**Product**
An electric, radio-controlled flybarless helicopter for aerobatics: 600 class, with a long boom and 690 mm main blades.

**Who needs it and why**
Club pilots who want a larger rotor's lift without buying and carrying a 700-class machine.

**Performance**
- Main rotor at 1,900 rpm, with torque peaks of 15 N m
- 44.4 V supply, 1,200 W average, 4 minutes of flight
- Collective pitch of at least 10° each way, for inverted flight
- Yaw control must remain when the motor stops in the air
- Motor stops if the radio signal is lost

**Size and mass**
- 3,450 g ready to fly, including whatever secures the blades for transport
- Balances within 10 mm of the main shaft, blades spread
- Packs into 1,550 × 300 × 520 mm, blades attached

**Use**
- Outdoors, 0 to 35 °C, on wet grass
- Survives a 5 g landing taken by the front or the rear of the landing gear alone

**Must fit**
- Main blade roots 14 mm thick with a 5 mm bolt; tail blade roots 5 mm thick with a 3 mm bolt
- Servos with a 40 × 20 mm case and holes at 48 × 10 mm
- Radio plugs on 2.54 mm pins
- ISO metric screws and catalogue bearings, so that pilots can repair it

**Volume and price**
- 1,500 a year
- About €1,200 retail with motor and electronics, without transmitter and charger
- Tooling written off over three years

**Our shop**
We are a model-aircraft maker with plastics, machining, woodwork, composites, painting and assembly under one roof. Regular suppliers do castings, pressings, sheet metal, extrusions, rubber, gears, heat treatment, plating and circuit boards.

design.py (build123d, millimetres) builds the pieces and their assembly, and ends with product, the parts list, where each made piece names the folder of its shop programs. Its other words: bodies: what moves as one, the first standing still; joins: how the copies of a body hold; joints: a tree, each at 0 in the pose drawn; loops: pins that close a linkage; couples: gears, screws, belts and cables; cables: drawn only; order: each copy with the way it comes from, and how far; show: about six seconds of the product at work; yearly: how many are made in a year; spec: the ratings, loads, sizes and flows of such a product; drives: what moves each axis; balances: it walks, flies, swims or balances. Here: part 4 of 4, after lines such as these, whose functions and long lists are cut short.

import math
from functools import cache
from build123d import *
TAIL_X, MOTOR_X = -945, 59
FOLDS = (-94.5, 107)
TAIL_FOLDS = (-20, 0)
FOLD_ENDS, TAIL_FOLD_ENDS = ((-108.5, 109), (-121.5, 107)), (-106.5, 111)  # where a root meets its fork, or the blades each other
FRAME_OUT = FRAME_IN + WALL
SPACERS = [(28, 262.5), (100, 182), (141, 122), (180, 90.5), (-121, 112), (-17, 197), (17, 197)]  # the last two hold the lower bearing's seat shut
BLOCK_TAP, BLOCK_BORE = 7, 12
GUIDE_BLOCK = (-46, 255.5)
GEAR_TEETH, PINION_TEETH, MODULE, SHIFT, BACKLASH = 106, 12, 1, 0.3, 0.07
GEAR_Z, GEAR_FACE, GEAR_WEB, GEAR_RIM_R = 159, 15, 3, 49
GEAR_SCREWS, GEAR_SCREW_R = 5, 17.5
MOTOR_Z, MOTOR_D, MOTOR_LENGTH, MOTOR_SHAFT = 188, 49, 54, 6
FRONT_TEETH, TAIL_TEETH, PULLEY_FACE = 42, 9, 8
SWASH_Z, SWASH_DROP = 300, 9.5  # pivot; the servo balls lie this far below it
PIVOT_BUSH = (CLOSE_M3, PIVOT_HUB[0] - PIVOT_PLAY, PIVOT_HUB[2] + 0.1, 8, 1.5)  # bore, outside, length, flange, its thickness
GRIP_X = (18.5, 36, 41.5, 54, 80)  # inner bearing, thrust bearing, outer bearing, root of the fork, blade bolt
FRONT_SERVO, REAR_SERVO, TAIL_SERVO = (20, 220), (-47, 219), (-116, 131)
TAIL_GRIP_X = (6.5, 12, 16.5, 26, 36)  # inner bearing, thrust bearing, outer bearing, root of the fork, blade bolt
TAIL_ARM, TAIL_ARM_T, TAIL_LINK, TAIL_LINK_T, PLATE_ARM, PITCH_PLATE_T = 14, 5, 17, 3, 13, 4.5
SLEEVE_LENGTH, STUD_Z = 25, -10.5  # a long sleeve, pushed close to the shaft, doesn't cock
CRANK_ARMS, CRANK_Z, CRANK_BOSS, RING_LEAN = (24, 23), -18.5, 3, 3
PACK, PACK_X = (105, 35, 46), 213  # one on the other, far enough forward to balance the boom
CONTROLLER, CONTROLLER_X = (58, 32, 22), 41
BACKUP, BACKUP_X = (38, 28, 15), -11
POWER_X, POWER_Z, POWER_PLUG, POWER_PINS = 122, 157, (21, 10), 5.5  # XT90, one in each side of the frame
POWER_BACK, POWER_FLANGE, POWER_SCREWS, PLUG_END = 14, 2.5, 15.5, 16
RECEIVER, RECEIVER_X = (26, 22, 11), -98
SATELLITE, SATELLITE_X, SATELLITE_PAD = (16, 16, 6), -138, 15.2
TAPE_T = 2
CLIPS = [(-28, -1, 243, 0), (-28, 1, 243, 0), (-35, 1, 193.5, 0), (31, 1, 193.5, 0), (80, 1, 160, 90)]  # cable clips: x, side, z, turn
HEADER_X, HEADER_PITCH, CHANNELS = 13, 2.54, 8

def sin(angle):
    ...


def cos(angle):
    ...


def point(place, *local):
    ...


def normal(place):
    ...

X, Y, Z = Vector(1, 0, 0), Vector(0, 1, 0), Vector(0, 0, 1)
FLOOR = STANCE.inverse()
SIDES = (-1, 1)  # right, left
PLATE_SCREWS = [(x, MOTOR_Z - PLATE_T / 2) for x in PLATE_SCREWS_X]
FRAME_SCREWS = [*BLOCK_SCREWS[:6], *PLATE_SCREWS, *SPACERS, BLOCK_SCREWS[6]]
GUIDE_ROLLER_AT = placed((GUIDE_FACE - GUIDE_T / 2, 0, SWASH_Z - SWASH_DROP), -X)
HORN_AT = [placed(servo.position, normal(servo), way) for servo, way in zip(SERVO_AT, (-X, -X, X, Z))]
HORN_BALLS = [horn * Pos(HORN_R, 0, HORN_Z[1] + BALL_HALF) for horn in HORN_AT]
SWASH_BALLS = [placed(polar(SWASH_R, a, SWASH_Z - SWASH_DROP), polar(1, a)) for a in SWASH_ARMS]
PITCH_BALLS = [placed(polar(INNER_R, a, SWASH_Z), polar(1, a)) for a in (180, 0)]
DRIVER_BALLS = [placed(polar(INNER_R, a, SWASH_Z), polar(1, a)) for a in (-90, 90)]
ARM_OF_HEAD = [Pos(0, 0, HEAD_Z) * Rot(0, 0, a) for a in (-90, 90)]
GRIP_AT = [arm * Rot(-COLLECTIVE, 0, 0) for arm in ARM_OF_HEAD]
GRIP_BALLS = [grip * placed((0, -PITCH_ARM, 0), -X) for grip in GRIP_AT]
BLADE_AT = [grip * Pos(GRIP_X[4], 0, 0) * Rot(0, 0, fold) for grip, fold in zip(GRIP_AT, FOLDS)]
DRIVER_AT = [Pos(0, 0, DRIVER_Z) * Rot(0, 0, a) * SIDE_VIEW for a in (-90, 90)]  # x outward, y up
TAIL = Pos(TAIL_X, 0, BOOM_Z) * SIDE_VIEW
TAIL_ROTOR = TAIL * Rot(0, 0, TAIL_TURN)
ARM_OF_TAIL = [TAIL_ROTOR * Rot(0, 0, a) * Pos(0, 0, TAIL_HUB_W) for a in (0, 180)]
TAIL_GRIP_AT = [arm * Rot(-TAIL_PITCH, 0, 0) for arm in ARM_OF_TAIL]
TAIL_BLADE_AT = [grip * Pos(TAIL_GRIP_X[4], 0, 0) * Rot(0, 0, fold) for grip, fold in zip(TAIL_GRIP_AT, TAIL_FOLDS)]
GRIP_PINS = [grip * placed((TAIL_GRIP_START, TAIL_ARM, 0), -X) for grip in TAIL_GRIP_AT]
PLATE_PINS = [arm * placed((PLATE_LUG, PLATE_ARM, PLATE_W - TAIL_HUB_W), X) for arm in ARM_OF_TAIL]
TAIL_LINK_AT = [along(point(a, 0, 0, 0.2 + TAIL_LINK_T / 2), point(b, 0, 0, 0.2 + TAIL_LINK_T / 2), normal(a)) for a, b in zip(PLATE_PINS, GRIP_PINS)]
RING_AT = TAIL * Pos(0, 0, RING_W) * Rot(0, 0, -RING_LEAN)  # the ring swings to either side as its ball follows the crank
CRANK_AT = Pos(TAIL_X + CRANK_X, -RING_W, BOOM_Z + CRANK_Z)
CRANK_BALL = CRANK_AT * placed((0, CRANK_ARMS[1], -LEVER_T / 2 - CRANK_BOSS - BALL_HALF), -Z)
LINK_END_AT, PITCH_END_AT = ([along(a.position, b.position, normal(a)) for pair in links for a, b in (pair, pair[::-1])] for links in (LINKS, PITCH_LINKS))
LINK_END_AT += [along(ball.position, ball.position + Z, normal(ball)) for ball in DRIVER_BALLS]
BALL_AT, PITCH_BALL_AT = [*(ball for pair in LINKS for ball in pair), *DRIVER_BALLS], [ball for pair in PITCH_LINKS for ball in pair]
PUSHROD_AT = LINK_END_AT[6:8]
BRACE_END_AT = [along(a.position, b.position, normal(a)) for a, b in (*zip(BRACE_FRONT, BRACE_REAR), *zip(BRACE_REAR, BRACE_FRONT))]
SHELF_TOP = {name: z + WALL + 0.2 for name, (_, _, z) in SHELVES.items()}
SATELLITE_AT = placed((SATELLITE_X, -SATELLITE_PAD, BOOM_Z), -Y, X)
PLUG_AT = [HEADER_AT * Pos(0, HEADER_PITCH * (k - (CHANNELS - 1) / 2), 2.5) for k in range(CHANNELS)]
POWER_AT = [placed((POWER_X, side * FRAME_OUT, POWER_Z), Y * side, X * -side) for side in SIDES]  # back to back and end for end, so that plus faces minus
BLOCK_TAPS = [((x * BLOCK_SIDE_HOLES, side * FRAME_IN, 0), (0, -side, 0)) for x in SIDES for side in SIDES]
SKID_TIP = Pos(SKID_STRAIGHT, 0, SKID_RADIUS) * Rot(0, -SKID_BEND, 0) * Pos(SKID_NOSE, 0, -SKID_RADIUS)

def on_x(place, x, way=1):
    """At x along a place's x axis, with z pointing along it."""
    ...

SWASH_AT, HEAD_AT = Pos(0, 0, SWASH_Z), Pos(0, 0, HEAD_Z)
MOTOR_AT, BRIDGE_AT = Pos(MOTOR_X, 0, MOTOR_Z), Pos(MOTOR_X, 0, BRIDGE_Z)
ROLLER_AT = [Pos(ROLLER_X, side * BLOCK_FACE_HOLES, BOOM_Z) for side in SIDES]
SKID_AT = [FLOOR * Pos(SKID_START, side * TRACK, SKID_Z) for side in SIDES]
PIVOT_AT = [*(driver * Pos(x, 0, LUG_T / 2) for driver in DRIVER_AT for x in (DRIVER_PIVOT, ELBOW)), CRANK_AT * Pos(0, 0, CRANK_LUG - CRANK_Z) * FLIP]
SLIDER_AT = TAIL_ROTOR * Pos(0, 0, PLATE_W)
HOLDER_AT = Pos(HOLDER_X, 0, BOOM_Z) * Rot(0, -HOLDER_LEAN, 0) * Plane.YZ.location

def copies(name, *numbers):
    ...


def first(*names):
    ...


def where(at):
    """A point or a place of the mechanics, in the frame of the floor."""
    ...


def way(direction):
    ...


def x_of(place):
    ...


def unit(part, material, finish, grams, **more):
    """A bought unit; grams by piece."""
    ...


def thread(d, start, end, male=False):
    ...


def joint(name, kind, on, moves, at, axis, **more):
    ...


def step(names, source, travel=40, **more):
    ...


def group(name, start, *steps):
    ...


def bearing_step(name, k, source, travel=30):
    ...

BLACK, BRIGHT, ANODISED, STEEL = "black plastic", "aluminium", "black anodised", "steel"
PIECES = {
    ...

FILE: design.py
    **unit("backup battery 2S 7.4 V 350 mAh with switch and 5.2 V 3 A output, charged from the radio supply", "lithium polymer", "#2f4f8f plastic", {"Backup battery": 38}),
    **unit("battery connector XT90 panel socket, 90 A", "PA6", "yellow plastic", {"Power socket": 8}), **unit("battery connector XT90 plug, 90 A", "PA6", "yellow plastic", {"Power plug": 7}),
    **unit("radio receiver 2.4 GHz 5.6 V 0.2 W with failsafe", "ABS", "#20262a plastic", {"Receiver": 12}),
    **unit("satellite radio receiver 2.4 GHz 3.3 V 0.1 W", "ABS", "#7fa8d8 plastic", {"Satellite receiver": 2}),
    **unit("double-sided foam tape 2 mm", "foam", "black foam", {"Controller tape": 0.6, "Backup tape": 0.2, "Receiver tape": 0.2, "Satellite tape": 0.05, "Stabiliser tape": 0.3}),
    **unit(f"pin header 3 x {CHANNELS}, 2.54 mm", "brass", BLACK, {"Servo header": 1.6}), **unit("servo plug JR, 3 poles, 3 A", "PA6", BLACK, {"Servo plug": 0.6}),
    **unit("woven glass tape 25 mm, laid in epoxy", "fabric", "white fabric", {"Upper seam tape": 2, "Lower seam tape": 2}),
    **unit("grommet 4 x 8 x 11", "rubber", "black rubber", {"Grommet": 0.4}),
}
PIECES["Right canopy"]["flexible"] = PIECES["Left canopy"]["flexible"] = True  # it springs open over the mast and the posts
PIECES["Canopy post"]["threads"] = [thread(3, (0, 0, -1.6), (0, 0, -8), True)]

PIECES["Cross block"]["threads"] = [thread(3, at, Vector(at) + Vector(into) * BLOCK_TAP) for at, into in BLOCK_TAPS]
PAIR, PIVOT = (1, 2), ("Pivot bush", "Pivot screw", "Pivot nut")

BODIES = {
    "frame": first("Left frame"),
    "rotor": [*first("Main shaft", "Collar", "Collar set screw", "Clutch sleeve", "Freewheel washer", "Circlip", "Front pulley", "Cross pin", "Cross pin nut", "Driver hub",
                     "Driver clamp screw", "Driver clamp nut", "Head hub", "Head bolt", "Head nut", "Head button", "Button screw", "Spindle"),
              *(c for name in ("Main bearing inner", "Damper washer", "Grip thrust race", "Grip shim", "Spindle washer", "Spindle screw") for c in copies(name, *PAIR)),
              *copies("Damper", 1, 2, 3, 4), *copies("Grip bearing inner", 1, 2, 3, 4), *(c for name in PIVOT for c in copies(name, 1, 3))],
    "main gear": [*first("Main gear", "Gear hub", "Roller clutch"), *copies("Gear screw", *range(1, GEAR_SCREWS + 1))],
    "motor rotor": first("Motor rotor", "Pinion", "Pinion set screw", "Pinion bearing inner"),
    "swash ball": first("Swash ball"),
    "swash inner": [*first("Swash inner ring", "Swash ball race", "Swash bearing inner"), *copies("Pitch ball", 2, 4), *copies("Pitch ball screw", *PAIR), *copies("Link ball", 9, 10),
                    *copies("Ball screw", 3, 4)],
    "swash outer": [*first("Swash outer ring", "Swash bearing outer", "Guide pin", "Guide pin screw"), *copies("Link ball", 2, 4, 6), *copies("Ball screw", 1, 2)],
    "guide roller": first("Guide roller"),
    **{f"horn {k}": [f"Swash servo output-{k}", f"Servo horn-{k}", f"Horn screw-{k}", f"Link ball-{2 * k - 1}", f"Short ball screw-{k}"] for k in (1, 2, 3)},
    **{f"servo link {k}": [f"Servo rod-{k}", *copies("Link end", 2 * k - 1, 2 * k)] for k in (1, 2, 3)},
    "tail horn": ["Tail servo output-1", "Servo horn-4", "Horn screw-4", "Link ball-7", "Short ball screw-4"],
    "pushrod": ["Pushrod-1", *copies("Pushrod end", *PAIR), *copies("Stub rod", *PAIR), *copies("Link end", 7, 8)],
    "bellcrank": ["Bellcrank-1", "Link ball-8", "Ball screw-5"],
    "tail rotor": [*first("Tail shaft", "Tail pulley", "Pulley flange", "Tail pulley pin", "Tail hub", "Tail hub set screw"), *copies("Tail grip bearing inner", 1, 2, 3, 4),
                   *(c for name in ("Tail bearing inner", "Tail thrust race", "Tail shim", "Tail grip washer", "Tail grip screw") for c in copies(name, *PAIR))],
    "slider": [*first("Slider sleeve", "Pitch plate", "Slider shim"), *copies("Slider bearing inner", *PAIR), *copies("Link bush", *PAIR), *copies("Link screw", *PAIR)],
    "slider ring": [*first("Slider ring", "Ball stud"), *copies("Slider bearing outer", *PAIR)],
    "holder": first("Blade holder"),
}
for k in PAIR:
    BODIES |= {
        f"roller {k}": [f"Belt roller-{k}", *copies("Roller bearing outer", 2 * k - 1, 2 * k)],
        f"grip {k}": [f"Main grip-{k}", *copies("Grip bearing outer", 2 * k - 1, 2 * k), f"Grip thrust cage-{k}", f"Blade bolt-{k}", f"Blade nut-{k}", f"Pitch ball-{2 * k - 1}", f"Arm ball screw-{k}"],
        f"blade {k}": [f"Main blade-{k}", f"Blade core-{k}", f"Edge core-{k}", f"Blade weight-{k}", f"Blade bush-{k}"],
        f"pitch link {k}": [f"Pitch rod-{k}", *copies("Pitch link end", 2 * k - 1, 2 * k)],
        f"driver arm {k}": [f"Driver arm-{k}"],
        f"driver link {k}": [f"Driver yoke-{k}", f"Stub rod-{k + 2}", f"Link end-{k + 8}", *(f"{name}-{2 * k}" for name in PIVOT)],
        f"tail link {k}": [f"Tail link-{k}"],
        f"tail grip {k}": [f"Tail grip-{k}", *copies("Tail grip bearing outer", 2 * k - 1, 2 * k), f"Tail thrust cage-{k}", f"Tail blade bolt-{k}", f"Tail blade nut-{k}",
                           f"Link bush-{k + 2}", f"Link screw-{k + 2}"],
        f"tail blade {k}": [f"Tail blade-{k}"],
    }

JOINS = [
    *([half, "Boom-1", "clamp"] for half in (*first("Right frame", "Left frame", "Right tail case", "Left tail case"), *copies("Fin clamp", *PAIR))),
    ["Rod guide-1", "Boom-1", "glue"], ["Driver hub-1", "Main shaft-1", "clamp"],
    ["Roller clutch-1", "Gear hub-1", "press"], ["Circlip-1", "Clutch sleeve-1", "snap"],
    ["Pinion bearing outer-1", "Pinion bridge-1", "glue"], ["Pinion bearing inner-1", "Motor rotor-1", "press"],  # a push fit
    ["Tail pulley pin-1", "Tail shaft-1", "press"], ["Pitch plate-1", "Slider sleeve-1", "press"],
    ["Swash ball race-1", "Swash inner ring-1", "glue"], ["Swash bearing inner-1", "Swash inner ring-1", "glue"], ["Swash bearing outer-1", "Swash outer ring-1", "glue"],
    ["Right canopy-1", "Left canopy-1", "glue"],  # from the chin round the nose to the mast; behind the mast the seam stays open as a slit
    *([tape, half, "glue"] for tape in first("Upper seam tape", "Lower seam tape") for half in first("Right canopy", "Left canopy")),
    ["Grommet-1", "Right canopy-1", "snap"], ["Grommet-2", "Left canopy-1", "snap"],
    *([band, held, "tie"] for band in first("Rear strap", "Front strap") for held in ("Left frame-1", "Battery pack-2")),  # shut by hook and loop, not by a knot
    *(["Pack strap-1", held, "tie"] for held in copies("Battery pack", *PAIR)),
    ["Controller tape-1", "Speed controller-1", "glue"], ["Backup tape-1", "Backup battery-1", "glue"], ["Receiver tape-1", "Receiver-1", "glue"], ["Stabiliser tape-1", "Stabiliser base-1", "glue"],
    *([tape, "Left frame-1", "glue"] for tape in first("Controller tape", "Backup tape", "Receiver tape", "Stabiliser tape")),
    ["Satellite tape-1", "Right frame-1", "glue"], ["Satellite tape-1", "Satellite receiver-1", "glue"],
    ["Servo header-1", "Stabiliser board-1", "solder"],
    *([f"Servo plug-{k + 1}", "Servo header-1", "press"] for k in range(CHANNELS)),  # plugs hold by their sprung contacts and pull off by hand
    *([f"Power plug-{k}", f"Power socket-{k}", "press"] for k in PAIR),  # sprung contacts too
    *([f"Skid cap-{k}", f"Skid-{(k + 1) // 2}", "glue"] for k in (1, 2, 3, 4)),
    *([f"{bearing} outer-{k}", f"{seat}-{(k + 1) // 2}", how] for k in (1, 2, 3, 4)
      for bearing, seat, how in (("Roller bearing", "Belt roller", "glue"), ("Grip bearing", "Main grip", "press"), ("Tail grip bearing", "Tail grip", "glue"))),
    *([f"Cable clip-{k}", "Right frame-1" if side < 0 else "Left frame-1", "glue"] for k, (_, side, _, _) in enumerate(CLIPS, 1)),
    *(join for k, half in zip(PAIR, ("Right", "Left")) for join in (
        [f"Main bearing inner-{k}", "Main shaft-1", "press"], [f"Tail bearing inner-{k}", "Tail shaft-1", "press"],  # push fits: the shafts draw out by hand
        [f"Brace front end-{k}", f"Brace-{k}", "glue"], [f"Brace rear end-{k}", f"Brace-{k}", "glue"], [f"Pushrod end-{k}", "Pushrod-1", "glue"], [f"Stub rod-{k}", f"Pushrod end-{k}", "glue"],
        *([f"Main blade-{k}", f"{insert}-{k}", "overmould"] for insert in ("Blade core", "Edge core", "Blade weight")),
        [f"Blade weight-{k}", f"Blade core-{k}", "glue"], [f"Edge core-{k}", f"Blade core-{k}", "glue"], [f"Blade bush-{k}", f"Main blade-{k}", "glue"],
        [f"Tail bearing outer-{k}", f"{half} tail case-1", "press"], [f"Slider bearing outer-{k}", "Slider ring-1", "press"], [f"Grommet-{k}", f"Canopy post-{k}", "snap"],
        [f"Grip thrust cage-{k}", f"Main grip-{k}", "press"])),
]

SPREAD = {"fold 1": -FOLDS[0], "fold 2": -FOLDS[1]}
HOLDER_AWAY = 720  # clear of the rotor
SERVOS = ("right servo", "left servo", "rear servo")
# The servos give 12 degrees of collective at 28 of their own, 15 of swashplate tilt at about 25 to 33, and +35 to -25 at the tail blades.
# The stabiliser mixes them, and keeps the swashplate's tilt within 15 degrees.
JOINTS = [
    joint("holder", "slide", "frame", "holder", HOLDER_AT, -Y, range=[0, HOLDER_AWAY], loose=True),
    joint("main rotor", "hinge", "frame", "rotor", HEAD_AT, -Z, after=SPREAD),
    # The clutch locks when the motor drives, and lets the rotor run on clockwise when it stops
    joint("freewheel", "hinge", "rotor", "main gear", Pos(0, 0, GEAR_Z), Z, holds_by=["Roller clutch-1", "Clutch sleeve-1"]),
    joint("motor", "hinge", "frame", "motor rotor", MOTOR_AT, -Z),
    joint("tail rotor", "hinge", "frame", "tail rotor", TAIL, TAIL),
    joint("swash lift", "slide", "rotor", "swash ball", SWASH_AT, Z),
    joint("swash", "ball", "swash ball", "swash inner", SWASH_AT, Z),
    joint("swash bearing", "hinge", "swash inner", "swash outer", SWASH_AT * Pos(0, 0, -SWASH_DROP), Z),
    joint("guide roller", "slide", "swash outer", "guide roller", GUIDE_ROLLER_AT, GUIDE_ROLLER_AT),
    *(joint(name, "hinge", "frame", f"horn {k}", horn, x_of(horn).cross(Z), range=[-47, 47], after=SPREAD) for k, name, horn in zip((1, 2, 3), SERVOS, HORN_AT)),
    *(joint(f"servo link {k}", "ball", f"horn {k}", f"servo link {k}", HORN_BALLS[k - 1], x_of(LINK_END_AT[2 * k - 2])) for k in (1, 2, 3)),
    joint("tail servo", "hinge", "frame", "tail horn", HORN_AT[3], Y, range=[-28, 28]),
    joint("pushrod", "ball", "tail horn", "pushrod", HORN_BALLS[3], x_of(PUSHROD_AT[0])),
    joint("bellcrank", "hinge", "frame", "bellcrank", CRANK_AT, Z),
    joint("slider", "slide", "tail rotor", "slider", SLIDER_AT, TAIL),
    joint("slider ring", "hinge", "slider", "slider ring", RING_AT, TAIL),
]
LOOPS = [
    {"between": ["frame", "guide roller"], "type": "slot", "at": where(GUIDE_ROLLER_AT), "axis": way(X), "along": way(Z)},
    *({"between": [f"servo link {k}", "swash outer"], "type": "ball", "at": where(SWASH_BALLS[k - 1])} for k in (1, 2, 3)),
    {"between": ["pushrod", "bellcrank"], "type": "ball", "at": where(CRANK_BALL)},
    {"between": ["bellcrank", "slider ring"], "type": "ball", "at": where(CRANK_AT * Pos(-CRANK_ARMS[0], 0, STUD_Z - CRANK_Z))},
]
for i, k in enumerate(PAIR):
    JOINTS += [
        joint(f"roller {k}", "hinge", "frame", f"roller {k}", ROLLER_AT[i], -Z),
        joint(f"blade pitch {k}", "hinge", "rotor", f"grip {k}", on_x(GRIP_AT[i], GRIP_X[1]), -x_of(GRIP_AT[i])),
        joint(f"fold {k}", "hinge", f"grip {k}", f"blade {k}", BLADE_AT[i], GRIP_AT[i], range=[end - FOLDS[i] for end in FOLD_ENDS[i]], holds_by=[f"Main grip-{k}", f"Main blade-{k}"]),
        joint(f"pitch link {k}", "ball", f"grip {k}", f"pitch link {k}", GRIP_BALLS[i], x_of(PITCH_END_AT[2 * i])),
        joint(f"driver arm {k}", "hinge", "rotor", f"driver arm {k}", PIVOT_AT[2 * i] * Pos(0, 0, PIVOT_BUSH[2] / 2), DRIVER_AT[i]),
        joint(f"driver elbow {k}", "hinge", f"driver arm {k}", f"driver link {k}", PIVOT_AT[2 * i + 1] * Pos(0, 0, PIVOT_BUSH[2] / 2), DRIVER_AT[i]),
        joint(f"tail pitch {k}", "hinge", "tail rotor", f"tail grip {k}", on_x(TAIL_GRIP_AT[i], TAIL_GRIP_X[1]), -x_of(TAIL_GRIP_AT[i])),
        joint(f"tail link {k}", "hinge", "slider", f"tail link {k}", TAIL_LINK_AT[i], PLATE_PINS[i]),
        joint(f"tail fold {k}", "hinge", f"tail grip {k}", f"tail blade {k}", TAIL_BLADE_AT[i], TAIL_GRIP_AT[i], range=[end - TAIL_FOLDS[i] for end in TAIL_FOLD_ENDS],
              holds_by=[f"Tail grip-{k}", f"Tail blade-{k}"]),
    ]
    LOOPS += [
        {"between": [f"pitch link {k}", "swash inner"], "type": "ball", "at": where(PITCH_BALLS[i])},
        {"between": [f"driver link {k}", "swash inner"], "type": "ball", "at": where(DRIVER_BALLS[i])},
        {"between": [f"tail link {k}", f"tail grip {k}"], "at": where(TAIL_LINK_AT[i] * Pos(TAIL_LINK, 0, 0)), "axis": way(PLATE_PINS[i])},
    ]

FORE, UP = Plane(FLOOR).x_dir, Plane(FLOOR).z_dir


def span(name, low, high):
    return copies(name, *range(low, high + 1))


def ball_end(k):
    """A link's end snaps on and off its ball; here the two go in as one."""
    return step(f"Link end-{k}, Link ball-{k}", -x_of(LINK_END_AT[k - 1]), 14)


def ball_screw(name, k):
    return step(name, BALL_AT[k - 1], 14)


def pivot(k, place):
    return [step(f"Pivot bush-{k}", place), step(f"Pivot screw-{k}", place), step(f"Pivot nut-{k}", -normal(place), 8)]


def through_window(names, up, forward):
    """Between the halves to the gear's window, and out to the right."""
    return {"put": first(*names), "path": [where(Z * up), where(X * forward), where(Y * -60)]}


def grip_group(grip, stack, k, out):
    """Its bearings go in from both ends: the thrust race with the larger bore lies inboard."""
    bearing, thrust, shim = stack
    return group(f"{grip} {k}".lower(), f"{grip}-{k}", bearing_step(bearing, 2 * k - 1, -out, 30), step(f"{thrust} cage-{k}, {thrust} race-{k}", out, 60),
                 step(f"{shim}-{k}", out, 60), bearing_step(bearing, 2 * k, out, 60))


SCREWS_A_SIDE = len(FRAME_SCREWS)
MOTOR_PLATE_SCREWS = copies("Frame screw", *(SCREWS_A_SIDE + FRAME_SCREWS.index(at) + 1 for at in PLATE_SCREWS))  # on the left
ORDER = [
    # What lies between the halves is laid into the left one. The belt is drawn through the boom with a wire, and goes over the mast before the motor shuts its way.
    {"put": ["Left frame-1"]},
    step("Tail servo case-1, Tail servo output-1", Y), step(span("Servo screw", 13, 16), Y), step("Servo horn-4", -Y), step("Horn screw-4", -Y),
    group("roller block", "Cross block-3", *(s for k in PAIR for s in (
        step(f"Roller sleeve-{k}", -Z), group(f"roller {k}", f"Belt roller-{k}", bearing_step("Roller bearing", 2 * k - 1, -Z), bearing_step("Roller bearing", 2 * k, Z)),
        step(f"@roller {k}", -Z), step(f"Roller screw-{k}", -Z)))),
    step("@roller block", -Y, 70), step([*span("Spacer", 1, len(SPACERS)), *copies("Cross block", 1, 2, 4)], -Y, 70),
    step([screw for screw in span("Frame screw", SCREWS_A_SIDE + 1, 2 * SCREWS_A_SIDE) if screw not in MOTOR_PLATE_SCREWS], Y),
    group("gear", "Gear hub-1", step("Roller clutch-1", Z), step("Main gear-1", -Z), step(span("Gear screw", 1, GEAR_SCREWS), -Z)),
    group("mast", "Main shaft-1", step("Clutch sleeve-1", -Z, 70), step("Front pulley-1", -Z, 70), step("Cross pin-1", -Y, 50), step("Cross pin nut-1", Y),
          step("@gear", -Z, 50), step("Freewheel washer-1", -Z), step("Circlip-1", -X, 70),
          bearing_step("Main bearing", 1, Z, 190), bearing_step("Main bearing", 2, Z, 130), step("Collar-1", Z, 130), step("Collar set screw-1", X)),
    step("@mast", -Y, 100),
    group("boom", "Boom-1", step("Rod guide-1", -X, 470)), step("@boom", -Y, 70),
    group("left case", "Left tail case-1", bearing_step("Tail bearing", 2, -Y), step("Tail spacer-1", -Y), step("Tail spacer screw-2", Y)), step("@left case", Y, 50),
    group("tail shaft", "Tail shaft-1", step("Tail pulley-1", Y), step("Tail pulley pin-1", x_of(TAIL_ROTOR)), step("Pulley flange-1", -Y, 70)), step("@tail shaft", -Y, 50),
    {"put": ["Tail belt-1"], "in_place": "threaded"},
    group("right case", "Right tail case-1", bearing_step("Tail bearing", 1, Y)), step("@right case", -Y, 80), step("Tail spacer screw-1", -Y),
    step("Vertical fin-1", Y), step(span("Tail case screw", 1, 4), Y),
    group("bridge", "Pinion bridge-1", bearing_step("Pinion bearing", 1, Z)),
    group("motor", "Motor plate-1", step("Motor stator-1, Motor rotor-1", Z, 60), step("Pinion-1", -Z), step("Pinion set screw-1", -Y), step(copies("Motor pillar", *PAIR), -Z),
          step("@bridge", -Z), step(copies("Motor screw", *PAIR), -Z, 60)),
    {"put": ["@motor"], "path": [where(X * 2.2), where(Y * -70)]}, step(MOTOR_PLATE_SCREWS, Y),
    step("Link end-7, Link ball-7", -Y), ball_screw("Short ball screw-4", 7),
    step("Right frame-1", -Y, 90), step(span("Frame screw", 1, SCREWS_A_SIDE), -Y), step(span("Boom clamp screw", 1, 4), -Y), step(span("Boom clamp nut", 1, 4), Y),
    through_window(["Receiver tape"], 3, 80), through_window(["Receiver"], 1, 80), through_window(["Controller tape"], 20, -35), through_window(["Speed controller"], 20, -35),
    through_window(["Backup tape"], 20, -6), through_window(["Backup battery"], 20, -6),
    *(s for k, socket in zip(PAIR, POWER_AT) for s in (step(f"Power socket-{k}", socket), step(copies("Socket screw", 2 * k - 1, 2 * k), socket))),

    # Landing gear, fins and braces
    step("Rear bow-1, Front bow-1", -UP), step(span("Bow screw", 1, 4), -UP), step(copies("Skid", *PAIR), FORE, 240), step(span("Skid set screw", 1, 4), UP, 10),
    step(copies("Skid cap", 1, 3), -FORE), step(copies("Skid cap", 2, 4), x_of(SKID_AT[0] * SKID_TIP)),
    step("Fin clamp-1", Z), step("Fin clamp-2", -Z), step("Horizontal fin-1", Z),
    *(s for k, side in zip(PAIR, SIDES) for s in (
        group(f"brace {k}", f"Brace-{k}", step(f"Brace front end-{k}", -x_of(BRACE_END_AT[k - 1])), step(f"Brace rear end-{k}", x_of(BRACE_END_AT[k - 1]))),
        step(f"@brace {k}", Y * side, 30))),
    step(copies("Fin clamp screw", *PAIR), Z, 50), step(copies("Brace screw", *PAIR), UP, 21), step(copies("Brace nut", 1, 2), -UP), step(copies("Brace nut", 3, 4), -Z),

    # Tail linkage and rotor
    group("pushrod", "Pushrod-1", *(s for k, end in zip(PAIR, PUSHROD_AT) for s in (step(f"Pushrod end-{k}", -x_of(end)), step(f"Stub rod-{k}", -x_of(end))))),
    step("@pushrod", x_of(PUSHROD_AT[0]), 820),
    group("slider ring", "Slider ring-1", bearing_step("Slider bearing", 1, Y), step("Slider shim-1", -Y), bearing_step("Slider bearing", 2, -Y), step("Ball stud-1", -Z)),
    group("slider", "Slider sleeve-1", step("@slider ring", -Y), step("Pitch plate-1", -Y)), step("@slider", -Y, 60),
    *(grip_group("Tail grip", ("Tail grip bearing", "Tail thrust", "Tail shim"), k, x_of(arm)) for k, arm in zip(PAIR, ARM_OF_TAIL)),
    group("tail rotor", "Tail hub-1", *(s for k, arm in zip(PAIR, ARM_OF_TAIL) for s in (
        step(f"@tail grip {k}", x_of(arm)), step(f"Tail grip washer-{k}", x_of(arm)), step(f"Tail grip screw-{k}", x_of(arm))))),
    step("@tail rotor", -Y), step("Tail hub set screw-1", Plane(TAIL_ROTOR).y_dir),
    *(s for k, plate, grip in zip(PAIR, PLATE_PINS, GRIP_PINS) for s in (
        step(f"Tail link-{k}", Plane(ARM_OF_TAIL[k - 1]).y_dir), step(f"Link bush-{k}", plate, 10), step(f"Link screw-{k}", plate, 12),
        step(f"Link bush-{k + 2}", grip, 10), step(f"Link screw-{k + 2}", grip, 12),
        step(f"Tail blade-{k}", x_of(TAIL_BLADE_AT[k - 1])), step(f"Tail blade bolt-{k}", TAIL_GRIP_AT[k - 1]), step(f"Tail blade nut-{k}", -normal(TAIL_GRIP_AT[k - 1]), 8))),
    step("Bellcrank-1", -Z), step("Pivot bush-5", -Z), step("Bellcrank bolt-1", -Z, 50), step("Bellcrank nut-1", Z), ball_end(8), ball_screw("Ball screw-5", 8),

    # Servos and swashplate
    *(s for k, side in zip((1, 2, 3), (-1, 1, 1)) for s in (
        step(f"Swash servo case-{k}, Swash servo output-{k}", Y * side), step(span("Servo screw", 4 * k - 3, 4 * k), Y * side),
        step(f"Servo horn-{k}", HORN_AT[k - 1], 10), step(f"Horn screw-{k}", HORN_AT[k - 1], 10))),
    group("swashplate", "Swash inner ring-1", step("Swash ball-1, Swash ball race-1", Z), bearing_step("Swash bearing", 1, -Z), step("Swash outer ring-1", -Z)),
    step("@swashplate", Z, 100),
    *(s for k in (1, 2, 3) for s in (
        group(f"servo link {k}", f"Servo rod-{k}", ball_end(2 * k - 1), ball_end(2 * k)),
        step(f"@servo link {k}", normal(HORN_BALLS[k - 1]) + normal(SWASH_BALLS[k - 1]) if k < 3 else Z, 30 if k < 3 else 100), ball_screw(f"Short ball screw-{k}", 2 * k - 1))),
    ball_screw("Ball screw-1", 2), ball_screw("Ball screw-2", 4), step("Guide pin-1", -X),
    group("guide", "Swash guide-1", {"put": ["Guide roller-1"], "path": [where(Z * (GUIDE_BLOCK[1] - GUIDE_ROLLER_AT.position.Z)), where(X * -15)]}),
    step("@guide", -X, 20), step(copies("Guide screw", *PAIR), -X), step("Guide pin screw-1", -X),

    # Head and driver
    *(grip_group("Main grip", ("Grip bearing", "Grip thrust", "Grip shim"), k, x_of(arm)) for k, arm in zip(PAIR, ARM_OF_HEAD)),
    group("head", "Head hub-1", *(step(f"Damper-{n}", Y * SIDES[n > 2]) for n in (1, 2, 3, 4)), step("Spindle-1", -Y, 80), *(s for k, side in zip(PAIR, SIDES) for s in (
        step(f"Damper washer-{k}", Y * side), step(f"@main grip {k}", Y * side, 60), step(f"Spindle washer-{k}", Y * side, 60), step(f"Spindle screw-{k}", Y * side, 60))),
        step("Head button-1", Z), step("Button screw-1", Z)),
    step("Driver hub-1", Z, 50), step("@head", Z), step("Head bolt-1", -Y), step("Head nut-1", Y), step("Driver clamp screw-1", Y, 20), step("Driver clamp nut-1", -Y, 20),
    *(s for k, driver in zip(PAIR, DRIVER_AT) for s in (
        step(f"Driver arm-{k}", driver), *pivot(2 * k - 1, driver),
        group(f"driver link {k}", f"Driver yoke-{k}", step(f"Stub rod-{k + 2}", -Z), ball_end(k + 8)), step(f"@driver link {k}", x_of(driver)),
        *pivot(2 * k, driver), ball_screw(f"Ball screw-{k + 2}", k + 8))),
    *(s for k in PAIR for s in (
        group(f"pitch link {k}", f"Pitch rod-{k}", *(step(f"Pitch link end-{n}, Pitch ball-{n}", -x_of(PITCH_END_AT[n - 1]), 14) for n in (2 * k - 1, 2 * k))),
        step(f"@pitch link {k}", PITCH_BALLS[k - 1], 20), step(f"Arm ball screw-{k}", GRIP_BALLS[k - 1], 18), step(f"Pitch ball screw-{k}", PITCH_BALLS[k - 1], 14))),

    # Electrics, canopy and blades
    group("stabiliser", "Stabiliser base-1", step("Stabiliser board-1", Z), step("Servo header-1", Z), step("Stabiliser lid-1", Z), step(copies("Stabiliser screw", *PAIR), Z)),
    step("Satellite tape-1", -Y), step("Satellite receiver-1", -Y), step("Stabiliser tape-1", Z), step("@stabiliser", Z), *(step(plug, Z) for plug in span("Servo plug", 1, CHANNELS)),
    step("Battery pack-1", X, 100), step("Battery pack-2", X, 100), {"put": first("Rear strap", "Front strap", "Pack strap"), "in_place": "wound"},
    step("Power plug-1", -Y), step("Power plug-2", Y),
    step("Cable clip-1", -Y), step(span("Cable clip", 2, len(CLIPS)), Y), step("Canopy post-1", -Y), step("Canopy post-2", Y),
    group("canopy", "Right canopy-1", step(first("Upper seam tape", "Lower seam tape"), Y), step("Left canopy-1", Y), step("Grommet-1", -Y), step("Grommet-2", Y)), step("@canopy", X, 420),
    *(s for k, blade, grip in zip(PAIR, BLADE_AT, GRIP_AT) for s in (  # a blade is pressed round its core and weight, not put on them
        group(f"blade {k}", f"Blade core-{k}", step(f"Blade weight-{k}", -Plane(blade).y_dir), step(f"Edge core-{k}", Plane(blade).y_dir), step(f"Main blade-{k}", grip), step(f"Blade bush-{k}", grip)),
        step(f"@blade {k}", x_of(blade)), step(f"Blade bolt-{k}", grip, 50), step(f"Blade nut-{k}", -normal(grip), 12))),
    step("Blade holder-1", -Y, 130),
]


def lead(d, colour, start, end, *points):
    """A cable of the frame through points, which it leaves and reaches in the directions given."""
    p = [Vector(q) for q in points]
    directions = [start, *((b - a).normalized() + (c - b).normalized() for a, b, c in zip(p, p[1:], p[2:])), end]
    return {"d": d, "finish": f"{colour} plastic", "through": [["frame", where(q), way(direction.normalized())] for q, direction in zip(p, directions)]}


def ribbon(start, end, *points):
    """Minus, plus and signal, side by side."""
    p = [Vector(q) for q in points]
    across = [(b - a).cross(Y).normalized() for a, b in zip([p[0], *p], [*p[1:], p[-1]])]
    for k, square in ((0, start), (-1, end)):
        across[k] = (across[k] - square * across[k].dot(square)).normalized()
    return [lead(1, colour, start, end, *(q + side * 1.1 * k for q, side in zip(p, across))) for k, colour in ((-1, "brown"), (0, "red"), (1, "orange"))]


def radio_lead(channel, start, *points):
    top = point(PLUG_AT[channel], 0, 0, 14)
    return ribbon(start, -Z, *points, top + Z * 8, top)


# Power: 44.4 V, 93 A at most, in 12 AWG silicone wire. The two 22.2 V packs are wired alike, plus at the square end of the plug. A bridge joins the right socket's minus to the left
# one's plus; the right plus and the left minus feed the speed controller, and it the motor's three phases. As in all such models there is no fuse: the controller cuts out on
# current, heat and low voltage, and the packs are charged outside, through their balancer leads.
# Radio: 5.6 V, 10 A from the speed controller, for 8.5 A with all four servos stalled. Its three-core lead (plus, minus, throttle) and two two-core ones, of 3 A each, share that current
# and feed the stabiliser's header, and this, by one three-core lead each, the three swash servos, the tail servo and the receiver, which feeds its satellite.
# The backup battery plugs into the receiver, and feeds them all at 5.2 V when the speed controller doesn't.
# The gyros are on the stabiliser's board; the controller reads the motor's speed from its phases.
# Stop: throttle hold at the transmitter, the receiver's motor-off failsafe, and the battery plugs.
POWER_WIRE, PHASE_WIRE, POWER_BEND, CLIPPED = 4.2, 3.6, 13.5, FRAME_OUT + 1.6
PACK_END, SOCKET_BACK = PACK_X - PACK[0] / 2, FRAME_OUT - POWER_BACK
CONTROLLER_END, CONTROLLER_Z = CONTROLLER_X + CONTROLLER[0] / 2, SHELF_TOP["controller"] + TAPE_T


def clipped(k, out=0):
    """The two ends of a clip, the one nearer the nose first."""
    x, side, z, turn = CLIPS[k]
    return [(x + way * 4 * cos(turn), side * (CLIPPED + out), z - way * 4 * sin(turn)) for way in (1, -1)]


def supply_lead(channel, out):
    """It passes under the screws beside the lower bearing."""
    y = CLIPPED + 0.5 + out
    return radio_lead(channel, X, (CONTROLLER_END, 13 + out, CONTROLLER_Z + 8), (78, 15.5 + out, 113), (80, y, 138), *clipped(4, out), (68, y, 177), (49, y, 177), (41, y, 189), *clipped(3, out),
                      (17, y, 191), (-17, y, 191), *clipped(2, out), (-53, y, 196), (-77, y, 204.5), (-100, y + 2, 213), (-110, 18 + out, 240))


def arc(x, y, z, radius, start, end):
    """Points round a centre, as seen from the right."""
    return [(x + radius * cos(a), y, z + radius * sin(a)) for a in (start + (end - start) * k / 4 for k in range(5))]


def pack_lead(colour, side, pin_x):
    """Back from the pack, out through or over the frame, and round into the plug: the lower pack to the right, the upper one to the left."""
    plug, x, z = FRAME_OUT + PLUG_END, POWER_X + pin_x, POWER_Z + side * 2 * POWER_BEND
    start = 6.5 + math.copysign(2.5, pin_x)
    turn = [(x + POWER_BEND * (1 - sin(a)), side * (start + POWER_BEND * (1 - cos(a))), z) for a in (0, 30, 60, 90)]
    loop = [(x, side * (plug + POWER_BEND * sin(a)), z - side * POWER_BEND * (1 - cos(a))) for a in range(0, 181, 45)]
    return lead(POWER_WIRE, colour, -X, Y * -side, (PACK_END, side * start, z), *turn, *loop)


def controller_lead(d, colour, y, upright, end):
    """Out of the speed controller, up, and forward or back to its end."""
    x, end_y, z = end
    low, high, back = upright - CONTROLLER_END, abs(x - upright), x < upright
    return lead(d, colour, X, -X if back else X, *arc(CONTROLLER_END, y, CONTROLLER_Z + 6 + low, low, -90, 0), *arc(x, end_y, z - high, high, 0 if back else 180, 90))


CABLES = [
    *(pack_lead(colour, side, way * side * POWER_PINS) for side in SIDES for colour, way in (("red", 1), ("black", -1))),
    lead(POWER_WIRE, "black", Y, Y, *((POWER_X + POWER_PINS, side * SOCKET_BACK, POWER_Z) for side in SIDES)),
    *(controller_lead(POWER_WIRE, colour, side * 9, 90, (POWER_X - POWER_PLUG[0] / 2, side * (SOCKET_BACK + 3), POWER_Z)) for colour, side in (("red", -1), ("black", 1))),
    *(controller_lead(PHASE_WIRE, colour, y, 94.5, (MOTOR_X + MOTOR_D / 2 - 0.7, y, MOTOR_Z + 7)) for colour, y in (("red", -4), ("yellow", 0), ("black", 4))),
    *radio_lead(0, -Y, (RECEIVER_X - 4, -RECEIVER[1] / 2, 113), (-106, -28, 118), (-142, -31, 126), (-147, -29, 165), (-140, -27, 203), (-134, -19, 220), (-120, -13, 242)),
    *radio_lead(1, -X, (FRONT_SERVO[0] - 10, -27, 244), *clipped(0), (-80, -26, 243), (-100, -12, 249)),
    *radio_lead(2, -X, (TAIL_SERVO[0] - 10, 32, TAIL_SERVO[1]), (-144, 31, 150), (-138, 27, 205), (-124, 12, 244)),
    *radio_lead(3, -X, (FRONT_SERVO[0] - 10, 27, 244), *clipped(1), (-80, 26, 246), (-100, 10, 253)),
    *radio_lead(4, -X, (REAR_SERVO[0] - 30, 42, REAR_SERVO[1]), (-91, 37, 227), (-102, 16, 246)),
    *supply_lead(5, 0), *supply_lead(6, 1.1)[:2], *supply_lead(7, 2.2)[:2],
    *ribbon(-Y, Y, point(SATELLITE_AT, 4, 3, TAPE_T + SATELLITE[2]), (-128, -31, 170), (-116, -33, 140), (-95, -31, 126), (-92, -20, 116), (RECEIVER_X + 6, -RECEIVER[1] / 2, 113)),
    *ribbon(-X, -X, (BACKUP_X - BACKUP[0] / 2, 0, 98), (RECEIVER_X + RECEIVER[0] / 2, 0, 111))[:2],
]


def controls(*angles):
    return dict(zip(("main rotor", *SERVOS, "tail servo"), angles))


product = {
    "name": "Electric flybarless helicopter, 600 class with 690 mm blades",
    "yearly": 1500,
    "pieces": PIECES,
    "bodies": BODIES,
    "joins": JOINS,
    "joints": JOINTS,
    "loops": LOOPS,
    "couples": [
        {"follows": "motor", "drive": "main rotor", "ratio": -GEAR_TEETH / PINION_TEETH, "between": ["Pinion-1", "Main gear-1"]},  # while the clutch is locked
        {"follows": "tail rotor", "drive": "main rotor", "ratio": FRONT_TEETH / TAIL_TEETH, "between": ["Tail pulley-1", "Front pulley-1"], "belt": "Tail belt-1"},  # with a quarter twist
        *({"follows": f"roller {k}", "drive": "main rotor", "between": [f"Belt roller-{k}", "Front pulley-1"], "belt": "Tail belt-1", "crossed": True} for k in PAIR),
    ],
    "drives": [
        {"joint": "main rotor", "by": ["Motor stator-1", "Motor rotor-1"], "rated": 8, "peak": 15, "speed": 11400},
        *({"joint": name, "by": [f"Swash servo case-{k}", f"Swash servo output-{k}"], "rated": 0.8, "peak": 1.5, "speed": 660} for k, name in enumerate(SERVOS, 1)),
        {"joint": "tail servo", "by": ["Tail servo case-1", "Tail servo output-1"], "rated": 0.7, "peak": 1.2, "speed": 1000},
    ],
    "balances": True,
    "cables": CABLES,
    "order": ORDER,
    "show": [
        {"move": {"holder": HOLDER_AWAY}, "seconds": 0.6},
        {"move": SPREAD | controls(0, 0, 0, 0, 0), "seconds": 1.1},
        {"move": controls(0, 28, 28, 28, 22), "seconds": 0.6},  # collective and yaw
        {"move": controls(0, 24, -24, 0, -22), "seconds": 0.6},  # roll
        {"move": controls(0, 14, 14, -30, 0), "seconds": 0.6},  # nose up
        {"move": controls(0, 4, 4, 30, 0), "seconds": 0.6},  # forward flight
        {"move": controls(720, 4, 4, 30, 0), "seconds": 2.4, "steady": True},
    ],
    "spec": {"grams": 3450, "volts": 44.4, "watts": 1200, "loads": [{"joint": "main rotor", "newton_metres": 15}]},
}
